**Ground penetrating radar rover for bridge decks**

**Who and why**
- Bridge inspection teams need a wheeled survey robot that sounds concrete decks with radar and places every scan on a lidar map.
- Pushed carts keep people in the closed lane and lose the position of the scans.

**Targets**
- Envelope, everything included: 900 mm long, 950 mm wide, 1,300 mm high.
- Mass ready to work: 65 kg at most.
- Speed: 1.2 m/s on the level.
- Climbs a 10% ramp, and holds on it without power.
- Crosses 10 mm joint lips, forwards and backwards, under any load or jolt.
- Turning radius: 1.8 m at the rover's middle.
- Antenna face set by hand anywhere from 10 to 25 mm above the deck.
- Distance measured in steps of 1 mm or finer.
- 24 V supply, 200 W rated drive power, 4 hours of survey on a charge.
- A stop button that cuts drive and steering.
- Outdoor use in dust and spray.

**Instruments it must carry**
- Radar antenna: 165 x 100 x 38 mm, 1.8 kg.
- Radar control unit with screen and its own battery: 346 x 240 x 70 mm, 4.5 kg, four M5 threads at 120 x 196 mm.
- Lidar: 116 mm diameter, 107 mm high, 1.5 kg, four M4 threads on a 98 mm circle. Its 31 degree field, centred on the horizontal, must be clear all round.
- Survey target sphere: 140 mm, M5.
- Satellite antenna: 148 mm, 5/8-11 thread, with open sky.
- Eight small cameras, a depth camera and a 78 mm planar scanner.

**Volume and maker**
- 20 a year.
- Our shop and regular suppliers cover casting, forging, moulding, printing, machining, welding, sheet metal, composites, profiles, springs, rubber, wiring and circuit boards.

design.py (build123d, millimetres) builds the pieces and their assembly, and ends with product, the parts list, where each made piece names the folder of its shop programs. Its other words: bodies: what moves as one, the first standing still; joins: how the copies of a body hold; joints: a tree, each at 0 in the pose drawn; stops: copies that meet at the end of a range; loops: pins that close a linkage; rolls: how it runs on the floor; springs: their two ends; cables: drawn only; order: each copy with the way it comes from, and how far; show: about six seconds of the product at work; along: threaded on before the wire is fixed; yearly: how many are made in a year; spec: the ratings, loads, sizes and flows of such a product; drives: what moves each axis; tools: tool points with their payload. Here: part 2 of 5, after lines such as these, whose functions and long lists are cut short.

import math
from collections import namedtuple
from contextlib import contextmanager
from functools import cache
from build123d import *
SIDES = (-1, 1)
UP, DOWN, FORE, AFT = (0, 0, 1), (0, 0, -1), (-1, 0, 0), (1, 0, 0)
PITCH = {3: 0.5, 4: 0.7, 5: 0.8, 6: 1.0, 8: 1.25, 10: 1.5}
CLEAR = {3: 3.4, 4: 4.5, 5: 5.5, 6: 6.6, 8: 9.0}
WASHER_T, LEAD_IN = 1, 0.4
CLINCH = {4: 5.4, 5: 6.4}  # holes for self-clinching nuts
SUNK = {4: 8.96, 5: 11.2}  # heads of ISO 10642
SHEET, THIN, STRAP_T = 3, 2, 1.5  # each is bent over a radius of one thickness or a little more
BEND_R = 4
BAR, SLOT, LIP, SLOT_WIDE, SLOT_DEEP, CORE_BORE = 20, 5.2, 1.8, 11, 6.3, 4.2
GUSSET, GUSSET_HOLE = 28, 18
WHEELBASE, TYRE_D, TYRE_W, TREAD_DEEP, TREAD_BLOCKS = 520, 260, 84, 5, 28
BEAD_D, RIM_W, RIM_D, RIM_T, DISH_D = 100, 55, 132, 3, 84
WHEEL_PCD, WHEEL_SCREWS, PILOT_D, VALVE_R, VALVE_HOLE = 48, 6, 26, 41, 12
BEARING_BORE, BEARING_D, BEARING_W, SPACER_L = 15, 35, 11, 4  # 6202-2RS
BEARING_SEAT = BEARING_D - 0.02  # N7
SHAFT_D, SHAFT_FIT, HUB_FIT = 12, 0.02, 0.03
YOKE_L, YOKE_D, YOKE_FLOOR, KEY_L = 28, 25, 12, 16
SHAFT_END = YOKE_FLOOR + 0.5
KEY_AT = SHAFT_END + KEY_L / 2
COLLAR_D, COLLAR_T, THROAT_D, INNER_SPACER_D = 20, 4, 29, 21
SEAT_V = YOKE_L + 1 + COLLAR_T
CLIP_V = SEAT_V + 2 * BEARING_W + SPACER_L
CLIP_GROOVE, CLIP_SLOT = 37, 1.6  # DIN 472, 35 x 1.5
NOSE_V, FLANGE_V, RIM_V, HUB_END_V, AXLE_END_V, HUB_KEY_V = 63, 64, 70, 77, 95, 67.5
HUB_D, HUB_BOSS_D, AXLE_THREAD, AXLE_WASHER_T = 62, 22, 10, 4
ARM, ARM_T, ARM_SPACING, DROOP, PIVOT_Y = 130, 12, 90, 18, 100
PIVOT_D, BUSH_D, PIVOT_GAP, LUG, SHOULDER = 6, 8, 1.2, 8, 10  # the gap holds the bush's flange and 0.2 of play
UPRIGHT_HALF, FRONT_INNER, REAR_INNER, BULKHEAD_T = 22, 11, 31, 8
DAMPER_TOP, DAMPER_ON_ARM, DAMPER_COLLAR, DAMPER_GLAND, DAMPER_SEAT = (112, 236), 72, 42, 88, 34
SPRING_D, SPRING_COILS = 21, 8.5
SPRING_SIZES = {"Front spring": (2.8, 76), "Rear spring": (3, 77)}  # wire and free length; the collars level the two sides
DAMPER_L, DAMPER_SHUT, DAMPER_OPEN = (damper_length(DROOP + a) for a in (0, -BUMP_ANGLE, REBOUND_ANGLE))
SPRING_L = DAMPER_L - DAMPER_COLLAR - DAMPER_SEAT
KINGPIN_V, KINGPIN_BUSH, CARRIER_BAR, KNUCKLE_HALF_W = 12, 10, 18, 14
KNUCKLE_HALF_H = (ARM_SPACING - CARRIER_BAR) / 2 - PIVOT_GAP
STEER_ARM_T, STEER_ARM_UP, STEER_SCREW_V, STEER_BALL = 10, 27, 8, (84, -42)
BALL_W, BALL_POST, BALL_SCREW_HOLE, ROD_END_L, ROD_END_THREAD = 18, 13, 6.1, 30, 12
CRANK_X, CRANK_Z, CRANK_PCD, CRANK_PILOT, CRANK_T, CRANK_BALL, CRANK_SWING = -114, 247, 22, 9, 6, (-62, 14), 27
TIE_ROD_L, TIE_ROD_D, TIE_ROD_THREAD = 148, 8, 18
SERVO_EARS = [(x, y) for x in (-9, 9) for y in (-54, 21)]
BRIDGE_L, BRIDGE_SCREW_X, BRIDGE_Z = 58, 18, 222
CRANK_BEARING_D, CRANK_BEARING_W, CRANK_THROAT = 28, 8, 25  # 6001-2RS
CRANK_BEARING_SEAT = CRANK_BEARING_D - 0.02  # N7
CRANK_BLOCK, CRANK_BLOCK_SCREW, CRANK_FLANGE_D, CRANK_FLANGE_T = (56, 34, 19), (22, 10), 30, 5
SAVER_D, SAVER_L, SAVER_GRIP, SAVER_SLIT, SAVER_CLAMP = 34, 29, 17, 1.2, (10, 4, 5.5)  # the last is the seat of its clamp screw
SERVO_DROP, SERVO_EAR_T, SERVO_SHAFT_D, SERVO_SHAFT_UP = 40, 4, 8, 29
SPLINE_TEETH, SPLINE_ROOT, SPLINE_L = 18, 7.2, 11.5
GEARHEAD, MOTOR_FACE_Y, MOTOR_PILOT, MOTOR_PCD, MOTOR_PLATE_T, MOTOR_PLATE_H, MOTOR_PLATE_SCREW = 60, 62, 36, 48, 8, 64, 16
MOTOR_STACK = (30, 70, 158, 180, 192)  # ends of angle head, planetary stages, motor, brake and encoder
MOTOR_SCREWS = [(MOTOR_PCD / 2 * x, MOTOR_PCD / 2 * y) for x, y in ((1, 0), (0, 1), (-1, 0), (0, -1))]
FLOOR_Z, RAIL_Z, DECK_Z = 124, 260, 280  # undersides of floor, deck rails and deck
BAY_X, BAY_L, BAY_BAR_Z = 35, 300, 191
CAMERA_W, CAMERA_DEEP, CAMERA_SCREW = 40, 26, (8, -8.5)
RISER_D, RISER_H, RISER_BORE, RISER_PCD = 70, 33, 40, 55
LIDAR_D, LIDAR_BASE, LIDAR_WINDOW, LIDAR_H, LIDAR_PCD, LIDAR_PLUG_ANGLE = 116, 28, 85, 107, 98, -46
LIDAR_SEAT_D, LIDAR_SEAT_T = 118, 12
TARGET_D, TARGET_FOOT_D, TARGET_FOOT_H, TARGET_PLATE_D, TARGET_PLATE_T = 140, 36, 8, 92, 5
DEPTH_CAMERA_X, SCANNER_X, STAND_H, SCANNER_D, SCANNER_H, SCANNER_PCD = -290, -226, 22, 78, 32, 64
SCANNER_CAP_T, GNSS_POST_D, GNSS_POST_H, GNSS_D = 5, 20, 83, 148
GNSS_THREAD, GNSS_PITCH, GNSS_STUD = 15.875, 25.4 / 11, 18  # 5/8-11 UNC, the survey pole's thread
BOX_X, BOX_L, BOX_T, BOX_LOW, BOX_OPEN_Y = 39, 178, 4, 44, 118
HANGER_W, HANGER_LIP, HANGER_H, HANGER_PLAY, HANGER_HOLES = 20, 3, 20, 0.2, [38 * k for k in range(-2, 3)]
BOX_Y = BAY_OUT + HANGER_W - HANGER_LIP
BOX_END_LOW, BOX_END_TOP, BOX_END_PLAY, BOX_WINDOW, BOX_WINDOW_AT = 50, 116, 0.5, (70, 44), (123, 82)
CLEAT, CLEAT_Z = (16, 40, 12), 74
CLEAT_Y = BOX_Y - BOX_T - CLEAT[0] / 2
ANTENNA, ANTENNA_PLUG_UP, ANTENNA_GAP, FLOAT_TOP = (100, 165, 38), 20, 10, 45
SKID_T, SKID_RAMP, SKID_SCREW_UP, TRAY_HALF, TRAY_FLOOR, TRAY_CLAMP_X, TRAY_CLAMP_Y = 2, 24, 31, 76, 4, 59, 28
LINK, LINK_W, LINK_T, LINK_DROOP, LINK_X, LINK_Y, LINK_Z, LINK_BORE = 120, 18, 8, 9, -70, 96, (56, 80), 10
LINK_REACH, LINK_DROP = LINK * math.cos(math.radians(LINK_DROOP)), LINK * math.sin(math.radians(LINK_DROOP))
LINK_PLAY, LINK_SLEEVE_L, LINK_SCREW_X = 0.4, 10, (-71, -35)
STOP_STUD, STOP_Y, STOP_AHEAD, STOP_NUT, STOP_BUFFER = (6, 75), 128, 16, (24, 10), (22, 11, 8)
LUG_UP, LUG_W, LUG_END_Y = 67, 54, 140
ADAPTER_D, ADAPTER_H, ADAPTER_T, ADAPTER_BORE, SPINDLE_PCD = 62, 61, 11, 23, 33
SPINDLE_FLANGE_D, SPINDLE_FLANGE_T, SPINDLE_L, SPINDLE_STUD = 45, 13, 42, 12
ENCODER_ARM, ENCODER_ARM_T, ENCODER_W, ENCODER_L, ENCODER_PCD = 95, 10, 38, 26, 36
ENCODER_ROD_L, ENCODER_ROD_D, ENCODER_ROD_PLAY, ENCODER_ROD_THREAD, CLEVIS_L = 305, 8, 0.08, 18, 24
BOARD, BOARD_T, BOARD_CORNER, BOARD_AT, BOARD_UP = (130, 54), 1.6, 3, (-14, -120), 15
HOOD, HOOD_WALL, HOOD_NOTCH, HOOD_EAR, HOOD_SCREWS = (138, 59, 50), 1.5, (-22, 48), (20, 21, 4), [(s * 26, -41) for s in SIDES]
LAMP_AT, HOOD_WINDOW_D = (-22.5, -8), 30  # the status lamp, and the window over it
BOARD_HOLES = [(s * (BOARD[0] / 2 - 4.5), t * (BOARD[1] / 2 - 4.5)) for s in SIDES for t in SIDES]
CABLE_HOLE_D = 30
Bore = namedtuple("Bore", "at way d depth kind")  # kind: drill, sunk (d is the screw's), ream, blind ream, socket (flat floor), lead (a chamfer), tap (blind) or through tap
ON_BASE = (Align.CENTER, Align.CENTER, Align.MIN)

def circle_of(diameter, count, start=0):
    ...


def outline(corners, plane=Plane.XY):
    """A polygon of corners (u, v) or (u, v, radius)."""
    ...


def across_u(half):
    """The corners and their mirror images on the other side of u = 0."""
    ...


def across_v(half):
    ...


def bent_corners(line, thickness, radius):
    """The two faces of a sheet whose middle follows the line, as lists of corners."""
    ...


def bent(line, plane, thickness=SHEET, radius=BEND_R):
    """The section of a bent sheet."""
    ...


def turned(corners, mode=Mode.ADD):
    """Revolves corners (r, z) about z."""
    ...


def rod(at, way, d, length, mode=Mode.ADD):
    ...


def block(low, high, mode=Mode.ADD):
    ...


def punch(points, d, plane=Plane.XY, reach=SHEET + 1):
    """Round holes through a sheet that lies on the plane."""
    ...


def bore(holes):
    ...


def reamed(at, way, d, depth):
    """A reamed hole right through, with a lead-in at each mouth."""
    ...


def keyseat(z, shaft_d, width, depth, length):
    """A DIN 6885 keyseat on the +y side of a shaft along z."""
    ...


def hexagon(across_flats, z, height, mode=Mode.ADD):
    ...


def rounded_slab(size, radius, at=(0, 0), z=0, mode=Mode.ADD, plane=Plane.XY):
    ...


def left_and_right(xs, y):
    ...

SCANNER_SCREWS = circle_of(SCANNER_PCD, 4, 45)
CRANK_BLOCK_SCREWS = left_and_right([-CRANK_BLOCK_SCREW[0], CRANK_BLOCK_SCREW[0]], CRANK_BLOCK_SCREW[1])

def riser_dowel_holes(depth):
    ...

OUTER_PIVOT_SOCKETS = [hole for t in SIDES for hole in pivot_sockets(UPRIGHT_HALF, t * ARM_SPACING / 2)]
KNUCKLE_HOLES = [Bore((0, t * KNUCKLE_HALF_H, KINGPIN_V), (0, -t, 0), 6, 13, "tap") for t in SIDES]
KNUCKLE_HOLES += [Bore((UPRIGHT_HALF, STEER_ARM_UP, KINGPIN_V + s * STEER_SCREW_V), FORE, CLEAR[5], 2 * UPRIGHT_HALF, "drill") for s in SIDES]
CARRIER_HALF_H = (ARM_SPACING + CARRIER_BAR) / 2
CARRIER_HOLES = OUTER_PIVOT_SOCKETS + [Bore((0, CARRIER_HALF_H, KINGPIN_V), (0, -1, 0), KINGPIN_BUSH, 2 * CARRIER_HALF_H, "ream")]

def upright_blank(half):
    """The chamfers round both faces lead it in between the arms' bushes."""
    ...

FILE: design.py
def bearing_housing(half, holes):
    with BuildPart() as housing:
        add(upright_blank(half))
        rod((0, 0, -NOSE_V), UP, THROAT_D, 2 * NOSE_V, Mode.SUBTRACT)
        seat, groove = BEARING_SEAT / 2, CLIP_GROOVE / 2
        turned([(0, SEAT_V), (seat, SEAT_V), (seat, CLIP_V), (groove, CLIP_V), (groove, CLIP_V + CLIP_SLOT), (seat, CLIP_V + CLIP_SLOT),
                (seat, NOSE_V - 0.5), (seat + 0.5, NOSE_V), (0, NOSE_V)], Mode.SUBTRACT)
        bore(holes)
    return housing.part


def make_rear_upright():
    top = ARM_SPACING / 2 + 9
    return bearing_housing([(NOSE_V, UPRIGHT_HALF, 2), (36, UPRIGHT_HALF, 9), (26, 42, 8), (8, top, 8), (-9, top, 8.5), (-9, top - 18, 8.5), (6, top - 18, 9), (20, 20, 9)], OUTER_PIVOT_SOCKETS)


def make_knuckle():
    inner, outer = KINGPIN_V - KNUCKLE_HALF_W, KINGPIN_V + KNUCKLE_HALF_W
    return bearing_housing([(NOSE_V, UPRIGHT_HALF, 2), (outer + 10, UPRIGHT_HALF, 9), (outer, KNUCKLE_HALF_H, 2), (inner, KNUCKLE_HALF_H, 2)], KNUCKLE_HOLES)


def make_knuckle_carrier():
    """A C that hangs between the front arms and holds the kingpin screws; the steering arm meets its web past full lock."""
    inner, jaw, web = CARRIER_HALF_H - CARRIER_BAR, KINGPIN_V + 12, KINGPIN_V - 28
    with BuildPart() as carrier:
        add(upright_blank([(web - 8, CARRIER_HALF_H, 14), (jaw, CARRIER_HALF_H, 3), (jaw, inner, 2), (web, inner, 8.5)]))
        bore(CARRIER_HOLES)
    return carrier.part


STEERING_ARM_HOLES = [Bore((UPRIGHT_HALF, s * STEER_SCREW_V, 0), AFT, 5, 13, "tap") for s in SIDES]
STEERING_ARM_HOLES += [Bore((*STEER_BALL, STEER_ARM_T / 2), DOWN, 6, STEER_ARM_T, "through tap")]


def make_steering_arm():
    """The kingpin is the z axis; the arm runs to the rear and turns inward, for Ackermann steering."""
    x, y = STEER_BALL
    with BuildPart() as lever:
        half = KNUCKLE_HALF_W
        corners = [(UPRIGHT_HALF, half), (44, half - 2, 15), (x + 15, y - 2, 8), (x + 1, y - 14, 8), (46, -half, 15), (UPRIGHT_HALF, -half)]
        extrude(outline(corners), amount=STEER_ARM_T / 2, both=True)
        bore(STEERING_ARM_HOLES)
    return lever.part


CRANK_SCREWS = circle_of(CRANK_PCD, 4, 45)
CRANK_HOLES = [Bore((x, y, CRANK_T), DOWN, CLEAR[3], CRANK_T, "drill") for x, y in CRANK_SCREWS]
CRANK_HOLES += [Bore((CRANK_BALL[0], s * CRANK_BALL[1], CRANK_T), DOWN, BALL_SCREW_HOLE, CRANK_T, "drill") for s in SIDES]
CRANK_HOLES += reamed((0, 0, CRANK_T), DOWN, CRANK_PILOT, CRANK_T)


def make_steering_crank():
    x, y = CRANK_BALL
    with BuildPart() as crank:
        extrude(outline(across_v([(18, 17, 16), (x + 22, 15, 20), (x + 8, y + 10, 8), (x - 10, y + 10, 9)])), amount=CRANK_T)
        bore(CRANK_HOLES)
    return crank.part


CRANK_BLOCK_HOLES = [Bore((x, y, CRANK_BLOCK[2]), DOWN, 4, 11, "tap") for x, y in CRANK_BLOCK_SCREWS]


def make_crank_block():
    """Stands with its mouth on the servo bridge, which shuts both bearings in against its lip."""
    top, seat, throat = CRANK_BLOCK[2], CRANK_BEARING_SEAT / 2, CRANK_THROAT / 2
    with BuildPart() as housing:
        rounded_slab(CRANK_BLOCK, 4)
        turned([(0, 0), (throat, 0), (throat, top - 2 * CRANK_BEARING_W), (seat, top - 2 * CRANK_BEARING_W), (seat, top - 0.5), (seat + 0.5, top), (0, top)], Mode.SUBTRACT)
        bore(CRANK_BLOCK_HOLES)
    return housing.part


# ---------------------------------------------------------------- turned pieces, about z

def eased(r, z0, z1, lead=0.5):
    """The corners of a cylinder with a chamfer at each end."""
    return [(r - lead, z0), (r, z0 + lead), (r, z1 - lead), (r - lead, z1)]


def sleeve(d, bore_d, length):
    with BuildPart() as tube:
        turned([(bore_d / 2, 0), *eased(d / 2, 0, length, 0.3), (bore_d / 2, length)])
    return tube.part


def make_bearing_spacer():
    return sleeve(INNER_SPACER_D, BEARING_BORE + 0.2, SPACER_L)


def make_outer_spacer():
    """Stands between the outer rings, and keeps the inner spacer in line until the axle is in."""
    return sleeve(BEARING_D - 0.1, INNER_SPACER_D + 1, SPACER_L)


def make_link_sleeve():
    """Its screw clamps the sleeve alone, and the link swings on it."""
    hole, journal, flange = CLEAR[5] / 2, (LINK_BORE - 0.1) / 2, LINK_T + LINK_PLAY
    with BuildPart() as hat:
        turned([(hole, 0), (journal - 0.3, 0), (journal, 0.3), (journal, flange), *eased(7.5, flange, LINK_SLEEVE_L, 0.3), (hole, LINK_SLEEVE_L)])
    return hat.part


def make_bulkhead_spacer():
    return sleeve(12, CLEAR[5], 2 * FRONT_INNER)


def make_ball_post():
    return sleeve(11, BALL_SCREW_HOLE, BALL_POST)


def stud(d, pitch, root, tip):
    """The corners of a thread from its relief at the root to its tip."""
    way, relief = math.copysign(1, tip - root), d / 2 - 0.8 * pitch
    return [(relief, root), (relief, root + way * 2 * pitch), (d / 2, root + way * 2 * pitch), (d / 2, tip - way * 0.8 * pitch), (relief, tip), (0, tip)]


AXLE_SHOULDER_V = HUB_END_V - 0.5
KEYSEAT_RUN_OUT = 4  # a keyseat runs out at the shaft's end, so that its key bears over the whole bore
SHAFT_KEYSEAT = (SHAFT_D, 4, 2.5, KEY_L + KEYSEAT_RUN_OUT)  # shaft, width, depth and length
KEYSEAT_AT = KEY_AT - KEYSEAT_RUN_OUT / 2
AXLE_KEYSEATS = [(KEYSEAT_AT, *SHAFT_KEYSEAT), (HUB_KEY_V, BEARING_BORE, 5, 3, KEY_L)]
HALF_SHAFT_KEYSEATS = [(z, *SHAFT_KEYSEAT) for z in (KEYSEAT_AT, ARM - KEYSEAT_AT)]


def make_stub_axle():
    """The keyed inner end takes a universal joint at the rear, and runs free at the front. The hub's seat is a slip fit; the nut takes 25 N m."""
    small, journal, seat = (SHAFT_D - SHAFT_FIT) / 2, BEARING_BORE / 2, (BEARING_BORE - HUB_FIT) / 2
    with BuildPart() as axle:
        turned([(0, SHAFT_END), (small - 0.5, SHAFT_END), (small, SHAFT_END + 0.5), (small, SEAT_V - COLLAR_T), (COLLAR_D / 2, SEAT_V - COLLAR_T), (COLLAR_D / 2, SEAT_V), (journal, SEAT_V),
                (journal, CLIP_V), (seat, CLIP_V + 0.5), (seat, AXLE_SHOULDER_V - 0.5), (seat - 0.5, AXLE_SHOULDER_V), *stud(AXLE_THREAD, PITCH[AXLE_THREAD], AXLE_SHOULDER_V, AXLE_END_V)])
        for seat in AXLE_KEYSEATS:
            keyseat(*seat)
    return axle.part


WHEEL_SCREW_POINTS = circle_of(WHEEL_PCD, WHEEL_SCREWS, 30)
HUB_HOLES = [Bore((x, y, RIM_V), DOWN, 6, RIM_V - FLANGE_V, "through tap") for x, y in WHEEL_SCREW_POINTS]
HUB_KEYWAY = (5, BEARING_BORE / 2 + 2.3)  # DIN 6885


def make_wheel_hub():
    hole, boss = BEARING_BORE / 2, HUB_BOSS_D / 2
    with BuildPart() as hub:
        turned([(hole, CLIP_V + 0.4), (hole + 0.4, CLIP_V), (boss - 0.4, CLIP_V), (boss + 1, CLIP_V + 1.4), (boss + 1, FLANGE_V), *eased(HUB_D / 2, FLANGE_V, RIM_V), (PILOT_D / 2, RIM_V),
                (PILOT_D / 2, HUB_END_V - 0.8), (PILOT_D / 2 - 0.8, HUB_END_V), (hole, HUB_END_V)])
        block((-HUB_KEYWAY[0] / 2, 0, CLIP_V), (HUB_KEYWAY[0] / 2, HUB_KEYWAY[1], HUB_END_V), Mode.SUBTRACT)
        bore(HUB_HOLES)
    return hub.part


HALF_SHAFT_ENDS, HALF_SHAFT_D = (SHAFT_END, ARM - SHAFT_END), 14


def make_half_shaft():
    small, (start, end) = (SHAFT_D - SHAFT_FIT) / 2, HALF_SHAFT_ENDS
    with BuildPart() as shaft:
        turned([(0, start), (small - 0.5, start), (small, start + 0.5), (small, YOKE_L), *eased(HALF_SHAFT_D / 2, YOKE_L, ARM - YOKE_L, 0.3),
                (small, ARM - YOKE_L), (small, end - 0.5), (small - 0.5, end), (0, end)])
        for seat in HALF_SHAFT_KEYSEATS:
            keyseat(*seat)
    return shaft.part


CRANK_SPINDLE_L = CRANK_Z - BRIDGE_Z + SAVER_GRIP
CRANK_SPINDLE_HOLES = [Bore((x, y, CRANK_SPINDLE_L), DOWN, 3, CRANK_FLANGE_T, "through tap") for x, y in CRANK_SCREWS]
CRANK_KEYSEAT = (KEYSEAT_AT - SHAFT_END, *SHAFT_KEYSEAT)


def make_crank_spindle():
    """From below: the saver's keyed seat, the bearings' journal, their shoulder, and the flange and pilot for the crank."""
    small, journal, spigot, shoulder = (SHAFT_D - SHAFT_FIT) / 2, SHAFT_D / 2, (CRANK_PILOT - 0.05) / 2, SAVER_GRIP + 2 * CRANK_BEARING_W
    flange, top = CRANK_SPINDLE_L - CRANK_FLANGE_T, CRANK_SPINDLE_L + 4
    with BuildPart() as spindle:
        turned([(0, 0), (small - 0.5, 0), (small, 0.5), (small, SAVER_GRIP - 0.5), (journal, SAVER_GRIP), (journal, shoulder), (8, shoulder), (8, flange),
                *eased(CRANK_FLANGE_D / 2, flange, CRANK_SPINDLE_L), (spigot, CRANK_SPINDLE_L), (spigot, top - 0.5), (spigot - 0.5, top), (0, top)])
        keyseat(*CRANK_KEYSEAT)
        bore(CRANK_SPINDLE_HOLES)
    return spindle.part


TIE_ROD_HOLES = [Bore((0, TIE_ROD_D / 2, TIE_ROD_L / 2), (0, -1, 0), 3, TIE_ROD_D, "drill")]


def make_tie_rod():
    """M6 right-hand at z = 0, left-hand at the far end: a pin in the cross hole turns it to set the toe."""
    with BuildPart() as tie:
        near, far = TIE_ROD_THREAD, TIE_ROD_L - TIE_ROD_THREAD
        turned([*stud(6, PITCH[6], near, 0)[::-1], *eased(TIE_ROD_D / 2, near, far, 0.3), *stud(6, PITCH[6], far, TIE_ROD_L)])
        bore(TIE_ROD_HOLES)
    return tie.part


RIM_LINE = [(PILOT_D / 2 + 0.1, RIM_T / 2), (DISH_D / 2, RIM_T / 2), ((BEAD_D - RIM_T) / 2, 14), ((BEAD_D - RIM_T) / 2, (RIM_W + RIM_T) / 2),
            (RIM_D / 2 - 4, (RIM_W + RIM_T) / 2), (RIM_D / 2, RIM_W / 2 + 6)]
RIM_BEND = 2 * RIM_T
RIM_HOLES = [Bore((x, y, RIM_T), DOWN, CLEAR[6], RIM_T, "drill") for x, y in WHEEL_SCREW_POINTS]
RIM_HOLES += [Bore((VALVE_R, 0, RIM_W / 2), DOWN, VALVE_HOLE, RIM_W / 2, "drill")]


def make_rim_half():
    """Security screws, which no ordinary key undoes, hold the two halves together on the hub; a wheel comes off whole, by its axle nut."""
    with BuildPart() as rim:
        revolve(bent(RIM_LINE, Plane.XZ, RIM_T, RIM_BEND), Axis.Z)
        bore(RIM_HOLES)
    return rim.part


RISER_HOLES = [Bore((x, y, RISER_H), DOWN, CLEAR[4], RISER_H, "drill") for x, y in circle_of(RISER_PCD, 4, 45)] + riser_dowel_holes(RISER_H)


def make_lidar_riser():
    with BuildPart() as riser:
        turned([(RISER_BORE / 2, 0), *eased(RISER_D / 2, 0, RISER_H), (RISER_BORE / 2, RISER_H)])
        bore(RISER_HOLES)
    return riser.part


LIDAR_SCREWS = circle_of(LIDAR_PCD, 4, 45)
LIDAR_SEAT_HOLES = [Bore((x, y, LIDAR_SEAT_T), DOWN, CLEAR[4], LIDAR_SEAT_T, "drill") for x, y in LIDAR_SCREWS]
LIDAR_SEAT_HOLES += [Bore((x, y, LIDAR_SEAT_T), DOWN, 4, LIDAR_SEAT_T, "through tap") for x, y in circle_of(RISER_PCD, 4, 45)] + riser_dowel_holes(LIDAR_SEAT_T)


def make_lidar_seat():
    with BuildPart() as seat:
        rod((0, 0, 0), UP, LIDAR_SEAT_D, LIDAR_SEAT_T)
        punch([(0, 0)], RISER_BORE, reach=LIDAR_SEAT_T)
        bore(LIDAR_SEAT_HOLES)
    return seat.part


TARGET_PLATE_HOLES = [Bore((0, 0, 0), UP, 5, TARGET_PLATE_T, "sunk")]


def make_target_plate():
    with BuildPart() as plate:
        rod((0, 0, 0), UP, TARGET_PLATE_D, TARGET_PLATE_T)
        bore(TARGET_PLATE_HOLES)
    return plate.part


def make_target_foot():
    """Tapped M5: it locks the screw to the plate, as a stud for the sphere."""
    return sleeve(TARGET_FOOT_D, 5, TARGET_FOOT_H)


SCANNER_CAP_HOLES = [Bore((0, 0, 0), UP, 5, SCANNER_CAP_T, "sunk")] + [Bore((x, y, 0), UP, CLEAR[3], SCANNER_CAP_T, "drill") for x, y in SCANNER_SCREWS]


def make_scanner_cap():
    with BuildPart() as cap:
        rod((0, 0, 0), UP, SCANNER_D + 2, SCANNER_CAP_T)
        bore(SCANNER_CAP_HOLES)
    return cap.part


GNSS_POST_HOLES = [Bore((0, 0, 0), UP, 5, 11, "tap")]


def make_antenna_post():
    with BuildPart() as post:
        turned([(0, 0), *eased(GNSS_POST_D / 2, 0, GNSS_POST_H), *stud(GNSS_THREAD, GNSS_PITCH, GNSS_POST_H, GNSS_POST_H + GNSS_STUD)])
        bore(GNSS_POST_HOLES)
    return post.part


SPINDLE_SCREWS = circle_of(SPINDLE_PCD, 3, 30)
SPINDLE_HOLES = [Bore((x, y, SPINDLE_FLANGE_T), DOWN, 4, SPINDLE_FLANGE_T, "sunk") for x, y in SPINDLE_SCREWS]
SPINDLE_SHOULDER = SPINDLE_FLANGE_T + SPINDLE_L - 0.5


def make_encoder_spindle():
    small, spigot = (SHAFT_D - SHAFT_FIT) / 2, (ADAPTER_BORE - 0.3) / 2
    with BuildPart() as spindle:
        turned([(0, -3), (spigot - 0.5, -3), (spigot, -2.5), (spigot, 0), *eased(SPINDLE_FLANGE_D / 2, 0, SPINDLE_FLANGE_T), (small, SPINDLE_FLANGE_T),
                (small, SPINDLE_SHOULDER - 0.5), (small - 0.5, SPINDLE_SHOULDER), *stud(8, PITCH[8], SPINDLE_SHOULDER, SPINDLE_SHOULDER + SPINDLE_STUD)])
        bore(SPINDLE_HOLES)
    return spindle.part


def make_encoder_rod():
    with BuildPart() as stay:
        turned([*stud(6, PITCH[6], ENCODER_ROD_THREAD, 0)[::-1], *eased((ENCODER_ROD_D - ENCODER_ROD_PLAY) / 2, ENCODER_ROD_THREAD, ENCODER_ROD_L, 0.3), (0, ENCODER_ROD_L)])
    return stay.part


ENCODER_SCREWS = circle_of(ENCODER_PCD, 4, 45)
CLEVIS_GAP, ENCODER_NECK, ENCODER_EDGE_Y = 6, 8, (55, 66)
ENCODER_ARM_HOLES = [Bore((x, y, ENCODER_ARM_T), DOWN, 3, ENCODER_ARM_T, "through tap") for x, y in ENCODER_SCREWS]
ENCODER_ARM_HOLES += [Bore((CLEVIS_GAP / 2, ENCODER_ARM, ENCODER_ARM_T / 2), FORE, 6.05, CLEVIS_GAP, "ream")]
ENCODER_ARM_HOLES += [Bore((-ENCODER_NECK, y, ENCODER_ARM_T / 2), AFT, 4, 10, "tap") for y in ENCODER_EDGE_Y]


def make_encoder_arm():
    """Keeps the encoder's housing from turning; its tongue takes the rod's clevis."""
    tongue = CLEVIS_GAP / 2 - 0.2
    with BuildPart() as lever:
        extrude(outline(across_u([(24, -24, 20), (24, 22, 15), (ENCODER_NECK, 48, 15), (ENCODER_NECK, ENCODER_ARM - 24, 3),
                                  (tongue, ENCODER_ARM - 17, 3), (tongue, ENCODER_ARM + 6)])), amount=ENCODER_ARM_T)
        punch([(0, 0)], 20, reach=ENCODER_ARM_T)
        bore(ENCODER_ARM_HOLES)
    return lever.part


# ---------------------------------------------------------------- plastics

def make_box_side():
    """The box's side wall, bent in at its foot toward the antenna; y runs outward from the rover's middle."""
    wall, top = BOX_Y - BOX_T / 2, BAY_BAR_Z + 8 - BOX_LOW
    with BuildPart() as side:
        extrude(bent([(BOX_OPEN_Y, BOX_T / 2), (wall, BOX_T / 2), (wall, top)], Plane.YZ, BOX_T, BOX_T), amount=BOX_L / 2, both=True)
        punch([(x, BAY_BAR_Z - BOX_LOW) for x in HANGER_HOLES], CLEAR[5], Plane.XZ, 2 * wall)
    return side.part

def make_box_end():
    """x runs across the rover, y is the height over the ground. What the tray rides over passes under it; fingers reach the stop's thumb nuts through its windows."""
    inner, low = BOX_Y - BOX_T - BOX_END_PLAY, BOX_LOW + BOX_T + BOX_END_PLAY
    with BuildPart() as end:
        extrude(outline(across_u([(BOX_OPEN_Y - 10, BOX_END_LOW, 4), (BOX_OPEN_Y, low, 4), (inner, low, BOX_T), (inner, BOX_END_TOP, 4)])), amount=BOX_T)
        for s in SIDES:
            rounded_slab((*BOX_WINDOW, BOX_T), 12, (s * BOX_WINDOW_AT[0], BOX_WINDOW_AT[1]), mode=Mode.SUBTRACT)
        punch([(s * CLEAT_Y, CLEAT_Z) for s in SIDES], CLEAR[4], reach=BOX_T)
    return end.part


CLEAT_HOLES = [Bore((0, 0, 0), DOWN, 5, CLEAT[2], "drill")]  # M4 insert


def make_box_cleat():
    """Solvent-welded to the box's side; the box's end lies on z = 0."""
    with BuildPart() as cleat:
        Box(*CLEAT, align=(Align.CENTER, Align.CENTER, Align.MAX))
        bore(CLEAT_HOLES)
    return cleat.part


def make_box_hanger():
    """Lies on the bay bar with z outward, and takes the box's side in its groove."""
    groove = HANGER_W - HANGER_LIP
    with BuildPart() as hanger:
        Box(BOX_L + 3, HANGER_H, HANGER_W, align=ON_BASE)
        fillet(hanger.edges().filter_by(Axis.X).group_by(Axis.Z)[-1].sort_by(Axis.Y)[-1], 2)
        block((-BOX_L, -HANGER_H, groove - BOX_T - HANGER_PLAY), (BOX_L, 8, groove + HANGER_PLAY), Mode.SUBTRACT)
        punch([(x, 0) for x in HANGER_HOLES], CLEAR[5], reach=HANGER_W)
    return hanger.part


TRAY_TOP, TRAY_SIDE = TRAY_FLOOR + ANTENNA[2], ANTENNA[1] / 2 + 4
TRAY_PIVOTS = [(LINK_X + LINK_REACH, z - LINK_DROP - ANTENNA_GAP) for z in LINK_Z]
SKID_LINE = across_u([(TRAY_HALF - SKID_T / 2, TRAY_TOP - 0.5), (TRAY_HALF - SKID_T / 2, SKID_RAMP), (TRAY_HALF - SKID_RAMP, SKID_T / 2)])


def make_wear_skid():
    """Wraps the tray's floor and both its ramps, and is renewed by four screws."""
    with BuildPart() as skid:
        extrude(bent(SKID_LINE, Plane.XZ, SKID_T), amount=TRAY_SIDE, both=True)
        punch([(s * TRAY_CLAMP_Y, SKID_SCREW_UP) for s in SIDES], CLEAR[4], Plane.YZ, TRAY_HALF)
    return skid.part


def make_antenna_tray():
    """No metal lies under the antenna. Each cheek has two pivots, and a post that meets the floor plate."""
    end, pocket, pivot, post = TRAY_HALF - SKID_T, ANTENNA[0] / 2 + 0.5, TRAY_PIVOTS[0][0], FLOOR_Z - FLOAT_TOP
    cheek = [(pivot - 10, 9, 4), (pivot + 7, 9, 4), (end, 28), (end, TRAY_TOP), (pivot + 8, LUG_UP, 3), (pivot + 8, post), (pivot - 10, post)]
    with BuildPart() as tray:
        extrude(outline(bent_corners(SKID_LINE, SKID_T, BEND_R)[1], Plane.XZ), amount=TRAY_SIDE, both=True)
        for s in SIDES:
            hollow = [(s * u, v) for u, v in ((pocket + 3, 8), (end - 3, 25.5), (end - 3, TRAY_TOP), (pocket + 3, TRAY_TOP))]
            for y, half in ((0, TRAY_CLAMP_Y - 7), *[(t * 58, 23) for t in SIDES]):
                extrude(outline(hollow, Plane.XZ.offset(y)), amount=half, both=True, mode=Mode.SUBTRACT)
            extrude(outline(cheek, Plane.XZ.offset(-s * LINK_Y)), amount=s * (LINK_Y - TRAY_SIDE + 3))
            for x, z in TRAY_PIVOTS:
                rod((x, s * LINK_Y, z), (0, -s, 0), 6, 10, Mode.SUBTRACT)  # M5 insert
            for t in SIDES:
                rod((s * TRAY_CLAMP_X, t * TRAY_CLAMP_Y, TRAY_TOP - 6), UP, 12, 6)
                rod((s * TRAY_CLAMP_X, t * TRAY_CLAMP_Y, TRAY_TOP), DOWN, 5, 10, Mode.SUBTRACT)  # M4 insert
                rod((s * end, t * TRAY_CLAMP_Y, SKID_SCREW_UP), (-s, 0, 0), 5, 9, Mode.SUBTRACT)  # M4 insert
        rounded_slab((2 * pocket, ANTENNA[1] + 1, TRAY_TOP), 4, z=TRAY_FLOOR, mode=Mode.SUBTRACT)
        punch([(s * (pocket + 5.5), y) for s in SIDES for y in (-58, 0, 58)], 4, reach=SKID_RAMP)  # drains
    return tray.part


LINK_HOLES = [hole for x in (0, LINK) for hole in reamed((x, 0, LINK_T), DOWN, LINK_BORE, LINK_T)]


def make_antenna_link():
    """Faced on both sides, so that it keeps its end play under the sleeve's flange."""
    with BuildPart() as link:
        with BuildSketch():
            with Locations((LINK / 2, 0)):
                SlotCenterToCenter(LINK, LINK_W)
        extrude(amount=LINK_T)
        bore(LINK_HOLES)
    return link.part


def make_antenna_clamp():
    with BuildPart() as clamp:
        rounded_slab((2 * TRAY_CLAMP_X + 14, 16, BOX_T), 4)
        punch([(s * TRAY_CLAMP_X, 0) for s in SIDES], CLEAR[4], reach=BOX_T)
    return clamp.part


CAMERA_BOARD, CAMERA_BOARD_T, CAMERA_BOARD_Y, LENS_UP, CAMERA_LEAD_Z = 32, 1.6, -3, 20, 7
CAMERA_BOARD_HOLES = [(x, LENS_UP + z) for x, z in left_and_right([-14, 14], 14)]
CAMERA_BOARD_SCREWS, CAMERA_SCREW_SEAT, CAMERA_POST_D = CAMERA_BOARD_HOLES[::3], 11.5, 4.6

# The cover lies inside the walls and presses a foam gasket, 3 thick, down to 2 on a ledge; an O-ring seals the lens
CAMERA_ROOM, CAMERA_REBATE, CAMERA_LEDGE_Y, CAMERA_COVER_Y, CAMERA_COVER_PLAY, GASKET_T = 33.2, 37, 8.5, 10.5, 0.3, 3
LENS_D, LENS_BOSS, LENS_SEAL, LENS_GROOVE, LENS_SEAL_Y = 17, (24, 5.5), 2, (20.1, 2.7), -15.7


def make_camera_housing():
    """Looks toward -y. The camera's board lies on four corner pads, and the cover's posts clamp it there."""
    half, seat, middle = CAMERA_DEEP / 2, Plane.XZ.offset(-CAMERA_BOARD_Y), (0, LENS_UP)
    mouth = (0, -half - LENS_BOSS[1], LENS_UP)
    with BuildPart() as housing:
        Box(CAMERA_W, CAMERA_DEEP, CAMERA_W, align=ON_BASE)
        fillet(housing.edges().filter_by(Axis.Y) + housing.edges().group_by(Axis.Y)[0], 2.5)
        rod(mouth, (0, 1, 0), *LENS_BOSS)
        for size, radius in (((CAMERA_ROOM, CAMERA_ROOM, -CAMERA_DEEP), 1), ((CAMERA_BOARD, 22, 1.5), 1), ((22, CAMERA_BOARD, 1.5), 1), ((18, 18, 8), 1)):
            rounded_slab(size, radius, middle, mode=Mode.SUBTRACT, plane=seat)
        rounded_slab((CAMERA_REBATE, CAMERA_REBATE, -half), 1.5, middle, -CAMERA_LEDGE_Y, Mode.SUBTRACT, Plane.XZ)
        bore([Bore(mouth, (0, 1, 0), LENS_D + 0.6, half, "drill"), Bore(mouth, (0, 1, 0), LENS_D + 0.6, LEAD_IN, "lead")])
        rod((0, LENS_SEAL_Y - LENS_GROOVE[1] / 2, LENS_UP), (0, 1, 0), *LENS_GROOVE, Mode.SUBTRACT)
        punch(CAMERA_BOARD_SCREWS, 1.7, seat, 7)
        for s in SIDES:
            rod((s * CAMERA_SCREW[0], CAMERA_SCREW[1], 0), UP, 2.3, 9, Mode.SUBTRACT)
    return housing.part


def make_camera_cover():
    """The lead's plug passes through its slot, which the gasket shuts."""
    half, back, side = CAMERA_DEEP / 2, CAMERA_BOARD_Y + CAMERA_BOARD_T, CAMERA_REBATE - 2 * CAMERA_COVER_PLAY
    with BuildPart() as cover:
        rounded_slab((side, side, CAMERA_COVER_Y - half), 1.5, (0, LENS_UP), -CAMERA_COVER_Y, plane=Plane.XZ)
        for x, z in CAMERA_BOARD_HOLES:
            rod((x, back, z), (0, 1, 0), CAMERA_POST_D, CAMERA_COVER_Y - back)
        for x, z in CAMERA_BOARD_SCREWS:
            rod((x, back, z), (0, 1, 0), 2.5, CAMERA_DEEP, Mode.SUBTRACT)
            rod((x, CAMERA_SCREW_SEAT, z), (0, 1, 0), 4.6, half, Mode.SUBTRACT)
        rounded_slab((9, 4.4, -half), 1.5, (0, CAMERA_LEAD_Z), mode=Mode.SUBTRACT, plane=Plane.XZ)
    return cover.part


def make_camera_gasket():
    """Closed-cell foam, stuck to the cover; it stretches over the plug and closes on the lead."""
    side = CAMERA_REBATE - 2 * CAMERA_COVER_PLAY
    with BuildPart() as gasket:
        rounded_slab((side, side, GASKET_T), 1.5, (0, LENS_UP))
        punch(CAMERA_BOARD_HOLES, CAMERA_POST_D)
        punch([(0, CAMERA_LEAD_Z)], 3.2)
    return gasket.part


def make_board_hood():
    """Keeps the front tyre's spray off the controller. It is open toward the inner pack and at the rear, where the leads leave, and so draws out sideways."""
    length, width, height = HOOD
    with BuildPart() as hood:
        rounded_slab((length, 2 * width, height), 4, (0, width / 2))
        fillet(hood.edges().group_by(Axis.Z)[-1], 3)
        for x, y in HOOD_SCREWS:
            rounded_slab(HOOD_EAR, 3, (x, y + 2.5))
        punch(HOOD_SCREWS, CLEAR[5], reach=HOOD_EAR[2])
        rounded_slab((length - 2 * HOOD_WALL, 2 * (width - HOOD_WALL), height - 2), 2.5, (0, width / 2), mode=Mode.SUBTRACT)
        block((-length, width / 2, 0), (length, 2 * width, height), Mode.SUBTRACT)
        rounded_slab((2 * width, 2 * HOOD_NOTCH[1], length), 8, (HOOD_NOTCH[0] + width, 0), mode=Mode.SUBTRACT, plane=Plane.YZ)
        punch([LAMP_AT], HOOD_WINDOW_D - 6, Plane.XY.offset(height))
    return hood.part


def make_scanner_stand():
    with BuildPart() as stand:
        turned([(22, 0), (SCANNER_D / 2 - 1, 0), (SCANNER_D / 2 - 1, 4), (SCANNER_D / 2 - 3, 6), (SCANNER_D / 2 - 3, STAND_H - 6), (SCANNER_D / 2, STAND_H - 3), (SCANNER_D / 2, STAND_H), (22, STAND_H)])
        for plane in (Plane.XZ, Plane.YZ):
            with BuildSketch(plane):
                with Locations((0, STAND_H / 2)):
                    SlotOverall(28, 11)
            extrude(amount=SCANNER_D, both=True, mode=Mode.SUBTRACT)
        punch(SCANNER_SCREWS, CLEAR[3], reach=STAND_H)
    return stand.part


ADAPTER_GRIP, ADAPTER_SLEEVE_D, GLUE_GAP = ADAPTER_H - 8, 8.5, 0.15


def make_encoder_adapter():
    """Stands on three of the wheel screws, and carries the encoder's spindle clear of the tyre; a socket reaches the axle nut through its bore."""
    with BuildPart() as adapter:
        turned([(ADAPTER_BORE / 2, ADAPTER_H - ADAPTER_T), *eased(ADAPTER_D / 2, ADAPTER_H - ADAPTER_T, ADAPTER_H, 1), (ADAPTER_BORE / 2, ADAPTER_H)])
        turned([(WHEEL_PCD / 2 - 3, 12), (WHEEL_PCD / 2 + 1, 12), (WHEEL_PCD / 2 + 1, ADAPTER_H - 22), (WHEEL_PCD / 2 - 3, ADAPTER_H - 22)])
        for x, y in WHEEL_SCREW_POINTS[1::2]:
            rod((x, y, 0), UP, 13, ADAPTER_H - 2)
            rod((x, y, 0), UP, ADAPTER_SLEEVE_D + 2 * GLUE_GAP, ADAPTER_H, Mode.SUBTRACT)
            rod((x, y, ADAPTER_GRIP - 0.4), UP, 10.8, ADAPTER_H, Mode.SUBTRACT)  # the screw's head bears on the sleeve alone
        punch(SPINDLE_SCREWS, 5, Plane.XY.offset(ADAPTER_H), ADAPTER_T)  # M4 inserts
    return adapter.part


def make_controller_board():
    with BuildPart() as board:
        rounded_slab((*BOARD, BOARD_T), BOARD_CORNER)
        punch(BOARD_HOLES, 3.2)
    return board.part


# ---------------------------------------------------------------- bought: fasteners and bearings

CAP_HEAD = {3: (5.5, 2.5), 4: (7, 3), 5: (8.5, 4), 6: (10, 5), 8: (13, 6)}  # ISO 4762: head and key
BUTTON_HEAD = {4: (7.6, 2.2, 2.5), 6: (10.5, 3.3, 4)}  # ISO 7380: head, height and key


@cache
def make_cap_screw(d, length):
    head, key = CAP_HEAD[d]
    with BuildPart() as screw:
        turned([(0, -length), (d / 2 - 0.4, -length), (d / 2, 0.4 - length), (d / 2, 0), (head / 2, 0), (head / 2, 0.9 * d), (head / 2 - 0.1 * d, d), (0, d)])
        hexagon(key, 0.45 * d, d, Mode.SUBTRACT)
    return screw.part


@cache
def make_sunk_screw(d, length):
    with BuildPart() as screw:
        turned([(0, -length), (d / 2 - 0.4, -length), (d / 2, 0.4 - length), (d / 2, (d - SUNK[d]) / 2), (SUNK[d] / 2, 0), (0, 0)])
        hexagon(d / 2 + 0.5, -0.4 * d, d, Mode.SUBTRACT)
    return screw.part


def make_button_screw(d, length, pin=0):
    head, height, key = BUTTON_HEAD[d]
    with BuildPart() as screw:
        turned([(0, -length), (d / 2 - 0.4, -length), (d / 2, 0.4 - length), (d / 2, 0), (head / 2, 0), (head / 2, 0.15 * height), (0.4 * head, 0.75 * height, d / 2), (0.23 * head, height), (0, height)])
        hexagon(key, 0.4 * height, height, Mode.SUBTRACT)
        if pin:
            rod((0, 0, 0), UP, pin, 0.9 * height)
    return screw.part


def make_tapping_screw(d, length, head, height):
    with BuildPart() as screw:
        turned([(0, -length), (0.1 * d, -length), (d / 2, 0.8 * d - length), (d / 2, 0), (head / 2, 0), (head / 2, 0.58 * height), (head / 3, height), (0, height)])
        for size in ((head / 2, 0.6, height), (0.6, head / 2, height)):
            with Locations((0, 0, height)):
                Box(*size, mode=Mode.SUBTRACT)
    return screw.part


def make_dowel(d, length):
    with BuildPart() as pin:
        turned([(0, 0), *eased(d / 2, 0, length, d / 10), (0, length)])
    return pin.part


def make_hood_window():
    with BuildPart() as window:
        rod((0, 0, 0), UP, HOOD_WINDOW_D, 1)
    return window.part


def make_hexagon_screw(d, length, across_flats, height):
    with BuildPart() as screw:
        turned([(0, -length), (d / 2 - 0.6, -length), (d / 2, 0.6 - length), (d / 2, 0), (0, 0)])
        hexagon(across_flats, 0, height)
    return screw.part


def make_stop_nut():
    """Its flat face is z = 0, and its nylon ring lies at the other end; the knurl is left out"""
    (d, height), hole = STOP_NUT, STOP_STUD[0] / 2
    with BuildPart() as body:
        turned([(hole, 0), *eased(d / 2, 0, height - 3), (5.5, height - 3), (5.5, height), (hole, height)])
    return body.part


def make_lens_seal():
    with BuildPart() as seal:
        Torus((LENS_D + LENS_SEAL) / 2, LENS_SEAL / 2)
    return seal.part


def make_set_screw():
    with BuildPart() as screw:
        turned([(0, -5), (1.5, -5), (2, -4.5), (2, 0), (0, 0)])
        hexagon(2, -2, 2, Mode.SUBTRACT)
    return screw.part


def shoulder_screw(d, length, thread, thread_l, head, head_h):
    with BuildPart() as screw:
        turned([(0, -thread_l), (thread / 2 - 0.5, -thread_l), (thread / 2, 0.5 - thread_l), (thread / 2, 0), (d / 2 - 0.015, 0), (d / 2 - 0.015, length),
                (head / 2, length), (head / 2, length + head_h - 0.4), (head / 2 - 0.4, length + head_h), (0, length + head_h)])
        hexagon(d / 2, length + head_h / 2, head_h, Mode.SUBTRACT)
    return screw.part


def make_pivot_screw(length, threaded):
    return shoulder_screw(PIVOT_D, length, *threaded, 10, 4.5)


def make_kingpin_screw():
    return shoulder_screw(8, 20, 6, 11, 13, 5.5)


def make_thumb_screw():
    with BuildPart() as screw:
        turned([(0, -12), (2.1, -12), (2.5, -11.6), (2.5, 0), (6, 0), (6, 7), *eased(10, 7, 11.5), (0, 11.5)])
    return screw.part


def nut(d, across_flats, height, collar=0):
    with BuildPart() as body:
        hexagon(across_flats, 0, height)
        if collar:
            rod((0, 0, height), UP, across_flats - 0.5, collar)
        rod((0, 0, 0), UP, d, height + collar, Mode.SUBTRACT)
    return body.part


def ring(d, bore_d, height):
    with BuildPart() as body:
        turned([(bore_d / 2, 0), (d / 2, 0), (d / 2, height), (bore_d / 2, height)])
    return body.part


def make_clinch_nut(d, outside):
    with BuildPart() as body:
        turned([(d / 2, -0.9), (CLINCH[d] / 2, -0.9), (CLINCH[d] / 2, 0), (outside / 2, 0), (outside / 2, 2), (d / 2, 2)])
    return body.part


def make_insert(d, length):
    with BuildPart() as body:
        turned([(d / 2, 0), (d / 2, -length), (d / 2 + 0.5, -length), (d / 2 + 0.5, 0)])
    return body.part


def make_slot_nut():
    """Its shoulders bear under the slot's lips at z = 0, and its sprung ball on the slot's floor, so that it stays where it is put."""
    with BuildPart() as body:
        extrude(outline(across_u([(2.7, -3.7), (4, -2.4), (4, 0), (2.4, 0), (2.4, 0.8)]), Plane.YZ.offset(-4)), amount=11.5)
        with Locations((5.9, 0, LIP - SLOT_DEEP + 1)):
            Sphere(1, rotation=(90, 0, 0))
        rod((0, 0, -4), UP, 5, 6, Mode.SUBTRACT)
    return body.part


def make_corner_bracket():
    """Its legs lie on z = 0 and x = 0."""
    with BuildPart() as bracket:
        extrude(outline([(0, 0), (GUSSET, 0), (GUSSET, 4), (4, GUSSET), (0, GUSSET)], Plane.XZ), amount=BAR / 2, both=True)
        block((SHEET, 2.5 - BAR / 2, SHEET), (GUSSET, BAR / 2 - 2.5, GUSSET), Mode.SUBTRACT)
        punch([(GUSSET_HOLE, 0)], CLEAR[5])
        punch([(0, GUSSET_HOLE)], CLEAR[5], Plane.YZ)
    return bracket.part


def flanged_bush(bore_d, length, flange):
    with BuildPart() as bush:
        r = bore_d / 2
        turned([(r + 0.02, 1), (r + 0.02, 1 - length), (r + 0.7, 1 - length), (r + 1, 1.5 - length), (r + 1, 0), (flange / 2, 0), (flange / 2, 1)])
    return bush.part


def make_key(width, square_end=False):
    with BuildPart() as key:
        with BuildSketch():
            SlotOverall(KEY_L, width)
            if square_end:
                Rectangle(KEY_L / 2, width, align=(Align.MAX, Align.CENTER))
        extrude(amount=width)
    return key.part


def make_bearing_inner_ring(d, land, width):
    with BuildPart() as race:
        turned([(d / 2, 0.4), (d / 2 + 0.4, 0), (land / 2, 0), (land / 2, width), (d / 2 + 0.4, width), (d / 2, width - 0.4)])
    return race.part


def make_bearing_outer_ring(d, land, seal, width):
    with BuildPart() as race:
        turned([(seal / 2, 0.3), (land / 2, 0.3), (land / 2, 0), *eased(d / 2, 0, width, 0.4), (land / 2, width), (land / 2, width - 0.3), (seal / 2, width - 0.3)])
    return race.part


def make_circlip():
    with BuildPart() as clip:
        with BuildSketch():
            Circle(CLIP_GROOVE / 2)
            with Locations((0, -0.7)):
                Circle(CLIP_GROOVE / 2 - 2.7, mode=Mode.SUBTRACT)
            with Locations((-5.8, -14.9), (5.8, -14.9)):
                Circle(2.4)
                Circle(1.25, mode=Mode.SUBTRACT)
            with Locations((0, -17)):
                Rectangle(6.6, 8, mode=Mode.SUBTRACT)
        extrude(amount=1.5)
    return clip.part


def make_grommet():
    """The sheet's upper face is z = 0; the tapered lip snaps behind its lower face."""
    hole, flange, way = CABLE_HOLE_D / 2, CABLE_HOLE_D / 2 + 3, CABLE_HOLE_D / 2 - 3
    with BuildPart() as grommet:
        turned([(way, 2, 0.8), (flange, 2, 0.8), (flange, 0), (hole, 0), (hole, -SHEET), (hole + 0.8, -SHEET), (hole - 0.8, -SHEET - 2.5), (way, -SHEET - 2.5, 0.8)])
    return grommet.part


def make_servo_standoff():
    with BuildPart() as standoff:
        hexagon(7, 0, SERVO_DROP)
        bore([Bore((0, 0, 0), UP, 4, 12, "drill"), Bore((0, 0, SERVO_DROP), DOWN, 4, 12, "drill")])
    return standoff.part


# ---------------------------------------------------------------- bought: running gear

def make_tyre():
    seat, flange = BEAD_D / 2, RIM_W / 2
    bead = [(seat, 17), (seat, flange, RIM_BEND + 0.5), (RIM_D / 2 - 2, flange, 2)]

    def casing(inset, foot):
        crown, side = TYRE_D / 2 - inset, TYRE_W / 2 - inset * 0.3
        return across_v(foot + [(78, side, 20), (crown - 9, side, 20), (crown, 9, 30)])

    with BuildPart() as envelope:
        turned(casing(0, bead))
        for s in SIDES:
            turned([(TYRE_D / 2 - 4, s * 11), (TYRE_D, s * 11), (TYRE_D, s * 12.2), (TYRE_D / 2 - 4, s * 12.2)], Mode.SUBTRACT)  # sipes
    blocks = []
    for s in SIDES:
        for shape in ([(0, -1.5), (10.5, 3), (10.5, 20), (9, 21.5)], [(10, 26), (8, TYRE_W)]):
            with BuildPart() as lug:
                extrude(outline([(u, s * v) for u, v in across_u(shape)], Plane.YZ.offset(103)), amount=30)
                add(envelope.part, mode=Mode.INTERSECT)
            blocks += [lug.part.rotate(Axis.Z, (k + (s > 0) / 2) * 360 / TREAD_BLOCKS) for k in range(TREAD_BLOCKS)]
    with BuildPart() as tyre:
        turned(casing(TREAD_DEEP, bead))
        add(blocks)
        turned(across_v(TUBE_ROOM), Mode.SUBTRACT)
    return tyre.part


TUBE_ROOM = [(BEAD_D / 2 - 1, 17), (62, 19, 6), (80, 35, 16), (119, 33, 24)]


def make_inner_tube():
    with BuildPart() as tube:
        turned(across_v([(BEAD_D / 2 + 0.3, 16.5, 3), (62, 18.7, 6), (80, 34.7, 16), (118.7, 32.7, 24)]))
        rod((BEAD_D / 2 + 1, 0, 3), FORE, 5.6, 11)
        turned(across_v([(BEAD_D / 2 + 1.6, 15.2, 2), (62.5, 17.4, 6), (80.5, 33.4, 15), (117.4, 31.4, 23)]), Mode.SUBTRACT)
        rod((VALVE_R - 1.5, 0, 0), UP, 6.4, 24)  # the bent valve and its cap
        rod((VALVE_R - 1.5, 0, 22), UP, 8.4, 11)
    return tube.part


def damper_eye(neck):
    Sphere(7, rotation=(0, 90, 0))
    Box(9.6, 14, 14, mode=Mode.INTERSECT)
    rod((0, 0, 3), UP, 9, neck - 3)
    rod((-5, 0, 0), AFT, PIVOT_D + 0.03, 10, Mode.SUBTRACT)


def make_damper_body():
    """From the top eye down along z: cap, preload collar and oil cylinder."""
    with BuildPart() as body:
        damper_eye(27)
        hexagon(17, 28, 7)
        turned([(0, 24), (4.5, 24), (8, 28), (7, 35), (7, 37), *eased(12, 37, DAMPER_COLLAR), (7, DAMPER_COLLAR), (7, DAMPER_GLAND), (2.55, DAMPER_GLAND),
                (2.55, DAMPER_GLAND - 3), (5.5, DAMPER_GLAND - 3), (5.5, DAMPER_COLLAR + 4), (0, DAMPER_COLLAR + 4)])
    return body.part


def make_damper_rod():
    """From the lower eye up along z: bump buffer, rod and piston."""
    buffer, piston = DAMPER_SHUT - DAMPER_GLAND, DAMPER_OPEN - DAMPER_GLAND + 3
    with BuildPart() as plunger:
        damper_eye(DAMPER_SEAT - 6)
        turned([(0, 20), (2.5, 20), (2.5, DAMPER_SEAT), (7, DAMPER_SEAT), (6, buffer), (2.5, buffer), (2.5, piston), (5.45, piston), (5.45, piston + 6), (0, piston + 6)])
    return plunger.part


def make_damper_seat():
    """Slotted, so that it slips onto the rod under the spring."""
    with BuildPart() as seat:
        turned([(2.5, DAMPER_SEAT - 6), (5.5, DAMPER_SEAT - 6), (11.5, DAMPER_SEAT - 2.5), (11.5, DAMPER_SEAT), (2.5, DAMPER_SEAT)])
        block((0, -2.5, 0), (12, 2.5, DAMPER_SEAT), Mode.SUBTRACT)
    return seat.part


def coil(name):
    return ring(SPRING_D, SPRING_D - 2 * SPRING_SIZES[name][0], SPRING_L)


def make_front_spring():
    return coil("Front spring")


def make_rear_spring():
    return coil("Rear spring")


def make_joint_yoke():
    """Half of a DIN 808 universal joint: its ears lie on x, its keyed bore along z."""
    with BuildPart() as yoke:
        turned([(0, -5), (YOKE_D / 2, -5), (YOKE_D / 2, YOKE_L - 0.6), (YOKE_D / 2 - 0.6, YOKE_L), (0, YOKE_L)])
        extrude(outline(across_u([(5, -5, 4.9), (5, 11), (YOKE_D, 11), (YOKE_D, YOKE_L)]), Plane.YZ), amount=YOKE_D, both=True, mode=Mode.INTERSECT)
        block((-7.2, -YOKE_D, -6), (7.2, YOKE_D, 11), Mode.SUBTRACT)
        punch([(0, 0)], 5.04, Plane.YZ, YOKE_D)
        turned([(0, YOKE_FLOOR), (SHAFT_D / 2, YOKE_FLOOR), (SHAFT_D / 2, YOKE_L - 0.4), (SHAFT_D / 2 + 0.4, YOKE_L), (0, YOKE_L)], Mode.SUBTRACT)
        block((-2, 0, YOKE_FLOOR), (2, SHAFT_D / 2 + 1.8, YOKE_L), Mode.SUBTRACT)
        rod((0, SHAFT_D / 2, KEY_AT), (0, 1, 0), 4, YOKE_D, Mode.SUBTRACT)
    return yoke.part


def make_joint_cross():
    with BuildPart() as cross:
        Box(9, 9, 8)
        for way in (Vector(1, 0, 0), Vector(0, 1, 0)):
            rod(way * -7.1, way, 7, 14.2)
            rod(way * -11.5, way, 5, 23)
    return cross.part


def make_gearhead():
    """The output is the z axis, the mounting face z = 0; the motor lies toward -x."""
    half, (head, stages) = GEARHEAD / 2, MOTOR_STACK[:2]
    with BuildPart() as gearhead:
        block((-half, -half, -GEARHEAD), (half, half, 0))
        chamfer(gearhead.edges().filter_by(Axis.X), 3)
        rod((-head, 0, -half), FORE, GEARHEAD - 1, stages - head)
        rod((0, 0, 0), UP, MOTOR_PILOT - 0.1, 3)
        rod((0, 0, -20), UP, SHAFT_D + 0.06, 24, Mode.SUBTRACT)
        bore([Bore((x, y, 0), DOWN, 5, 10, "drill") for x, y in MOTOR_SCREWS])
    return gearhead.part


def motor_section(k, d):
    with BuildPart() as can:
        rod((-MOTOR_STACK[k - 1], 0, -GEARHEAD / 2), FORE, d, MOTOR_STACK[k] - MOTOR_STACK[k - 1])
        chamfer(can.edges().filter_by(GeomType.CIRCLE), 1)
    return can.part


def make_motor_shaft():
    """Drawn from the centre of the universal joint that it carries."""
    with BuildPart() as shaft:
        turned([(0, SHAFT_END), *eased((SHAFT_D - SHAFT_FIT) / 2, SHAFT_END, PIVOT_Y - MOTOR_FACE_Y + 19.9), (0, PIVOT_Y - MOTOR_FACE_Y + 19.9)])
        keyseat(KEYSEAT_AT, *SHAFT_KEYSEAT)
    return shaft.part


def make_servo_case():
    with BuildPart() as case:
        rounded_slab((30, 65, 52), 2, (0, -16.5), -37)
        rounded_slab((30, 83, SERVO_EAR_T), 2, (0, -16.5))
        rod((0, 0, 15), UP, 20, 2)
        rod((0, 0, 5), UP, SERVO_SHAFT_D + 0.06, 12, Mode.SUBTRACT)
        punch(SERVO_EARS, CLEAR[4], reach=SERVO_EAR_T)
    return case.part


def spline(play):
    tips, roots = circle_of(SERVO_SHAFT_D + play, SPLINE_TEETH), circle_of(SPLINE_ROOT + play, SPLINE_TEETH, 180 / SPLINE_TEETH)
    return outline([corner for tooth in zip(tips, roots) for corner in tooth])


def make_servo_shaft():
    with BuildPart() as shaft:
        extrude(spline(-SHAFT_FIT), amount=SERVO_SHAFT_UP)
        rod((0, 0, 0), UP, SERVO_SHAFT_D, SERVO_SHAFT_UP - SPLINE_L)
        turned([(0, 5.1), *eased(SERVO_SHAFT_D / 2, 5.1, SERVO_SHAFT_UP), (0, SERVO_SHAFT_UP)], Mode.INTERSECT)
    return shaft.part


SAVER_KEY_AT = SAVER_L - SAVER_GRIP + KEY_L / 2


def make_servo_saver():
    """Its slit lower hub is clamped on the spline; its neck bears under the lower bearing's inner ring."""
    x, seat, z = SAVER_CLAMP
    with BuildPart() as saver:
        turned([(0, 0), *eased(SAVER_D / 2, 0, SAVER_L - 4), (8.5, SAVER_L - 4), (8.5, SAVER_L), (SHAFT_D / 2, SAVER_L), (SHAFT_D / 2, SPLINE_L), (0, SPLINE_L)])
        extrude(spline(0), amount=SPLINE_L, mode=Mode.SUBTRACT)
        block((0, -SAVER_SLIT / 2, 0), (SAVER_D, SAVER_SLIT / 2, SPLINE_L), Mode.SUBTRACT)
        block((SERVO_SHAFT_D / 2 + 1, -SAVER_D, SPLINE_L - SAVER_SLIT), (SAVER_D, SAVER_D, SPLINE_L), Mode.SUBTRACT)
        for y, way, d in ((0, -1, 4), (0, 1, CLEAR[4]), (seat, 1, 7.6)):
            rod((x, y, z), (0, way, 0), d, SAVER_D, Mode.SUBTRACT)
        block((-2, 0, SPLINE_L), (2, SHAFT_D / 2 + 1.8, SAVER_L), Mode.SUBTRACT)
        rod((0, SHAFT_D / 2, SAVER_KEY_AT), (0, 1, 0), 4, SAVER_D, Mode.SUBTRACT)
    return saver.part


def rod_end(thread, head, width, ball, length, thread_l, across_flats):
    """The ball's bore lies along y; the tapped shank points to -z."""
    with BuildPart() as body:
        rod((0, -width / 2, 0), (0, 1, 0), head, width)
        turned([(0, -length), (across_flats / 2 - 0.5, -length), (across_flats / 2 - 0.5, -head / 2 - 4), (width / 2 - 0.2, 2 - head / 2), (0, 2 - head / 2)])
        hexagon(across_flats, -length, 5)
        rod((0, 0, -length), UP, thread, thread_l, Mode.SUBTRACT)
        Sphere(ball / 2 + 0.03, mode=Mode.SUBTRACT, rotation=(90, 0, 0))
    return body.part


def rod_end_ball(bore_d, ball, width, neck=0):
    with BuildPart() as body:
        Sphere(ball / 2)
        if neck:
            rod((0, 0, -width / 2), UP, neck, width)
        Box(2 * ball, 2 * ball, width, mode=Mode.INTERSECT)
        rod((0, 0, -width), UP, bore_d, 2 * width, Mode.SUBTRACT)
    return body.part


def make_tie_rod_end():
    return rod_end(6, 20, 6, 14, ROD_END_L, ROD_END_THREAD, 11)


def make_clevis():
    """DIN 71752 G 6 x 12; the pin lies along x and the tapped shank along z."""
    with BuildPart() as fork:
        block((-6, -6, -7), (6, 6, 16))
        rod((0, 0, 16), UP, 10, CLEVIS_L - 16)
        block((-CLEVIS_GAP / 2, -7, -8), (CLEVIS_GAP / 2, 7, 12), Mode.SUBTRACT)
        rod((0, 0, 12), UP, 6, CLEVIS_L, Mode.SUBTRACT)
        punch([(0, 0)], 6, Plane.YZ, 7)
    return fork.part


E_CLIP_D, E_CLIP_T, E_CLIP_AT = 5, 0.7, -13  # DIN 6799, size 5


def make_clevis_pin():
    groove = [(3, E_CLIP_AT), (E_CLIP_D / 2, E_CLIP_AT), (E_CLIP_D / 2, E_CLIP_AT + E_CLIP_T + 0.05), (3, E_CLIP_AT + E_CLIP_T + 0.05)]
    with BuildPart() as pin:
        turned([(0, -15), (2.6, -15), (3, -14.6), *groove, (3, 0), (4.5, 0), (4.5, 1.5), (0, 1.5)])
    return pin.part


def make_clevis_clip():
    with BuildPart() as clip:
        add(ring(11, E_CLIP_D, E_CLIP_T))
        block((-2.05, 0, 0), (2.05, 6, E_CLIP_T), Mode.SUBTRACT)
    return clip.part


def make_encoder_housing():
    with BuildPart() as housing:
        rounded_slab((ENCODER_W, ENCODER_W, ENCODER_L), 4)
        rod((0, ENCODER_W / 2, 14), (0, 1, 0), 13, 11)  # the socket
        rod((0, 0, 0), UP, 18.1, ENCODER_L, Mode.SUBTRACT)
        punch(ENCODER_SCREWS, CLEAR[3], reach=ENCODER_L)
    return housing.part


def make_encoder_shaft():
    with BuildPart() as hollow:
        start, end = 2 + ENCODER_ARM_T + ENCODER_L + 0.1, SPINDLE_L
        turned([(SHAFT_D / 2, 0.4), (SHAFT_D / 2 + 0.4, 0), (9, 0), (9, start), (11, start), (11, end), (SHAFT_D / 2, end)])
    return hollow.part


def make_encoder_knob():
    with BuildPart() as knob:
        turned([(4, 0), (9, 0), (8, 12), (17.5, 13, 2), (17.5, 21, 3), (0, 23), (0, 15), (4, 15)])
        with PolarLocations(21, 7):
            Cylinder(6, 60, mode=Mode.SUBTRACT)
    return knob.part
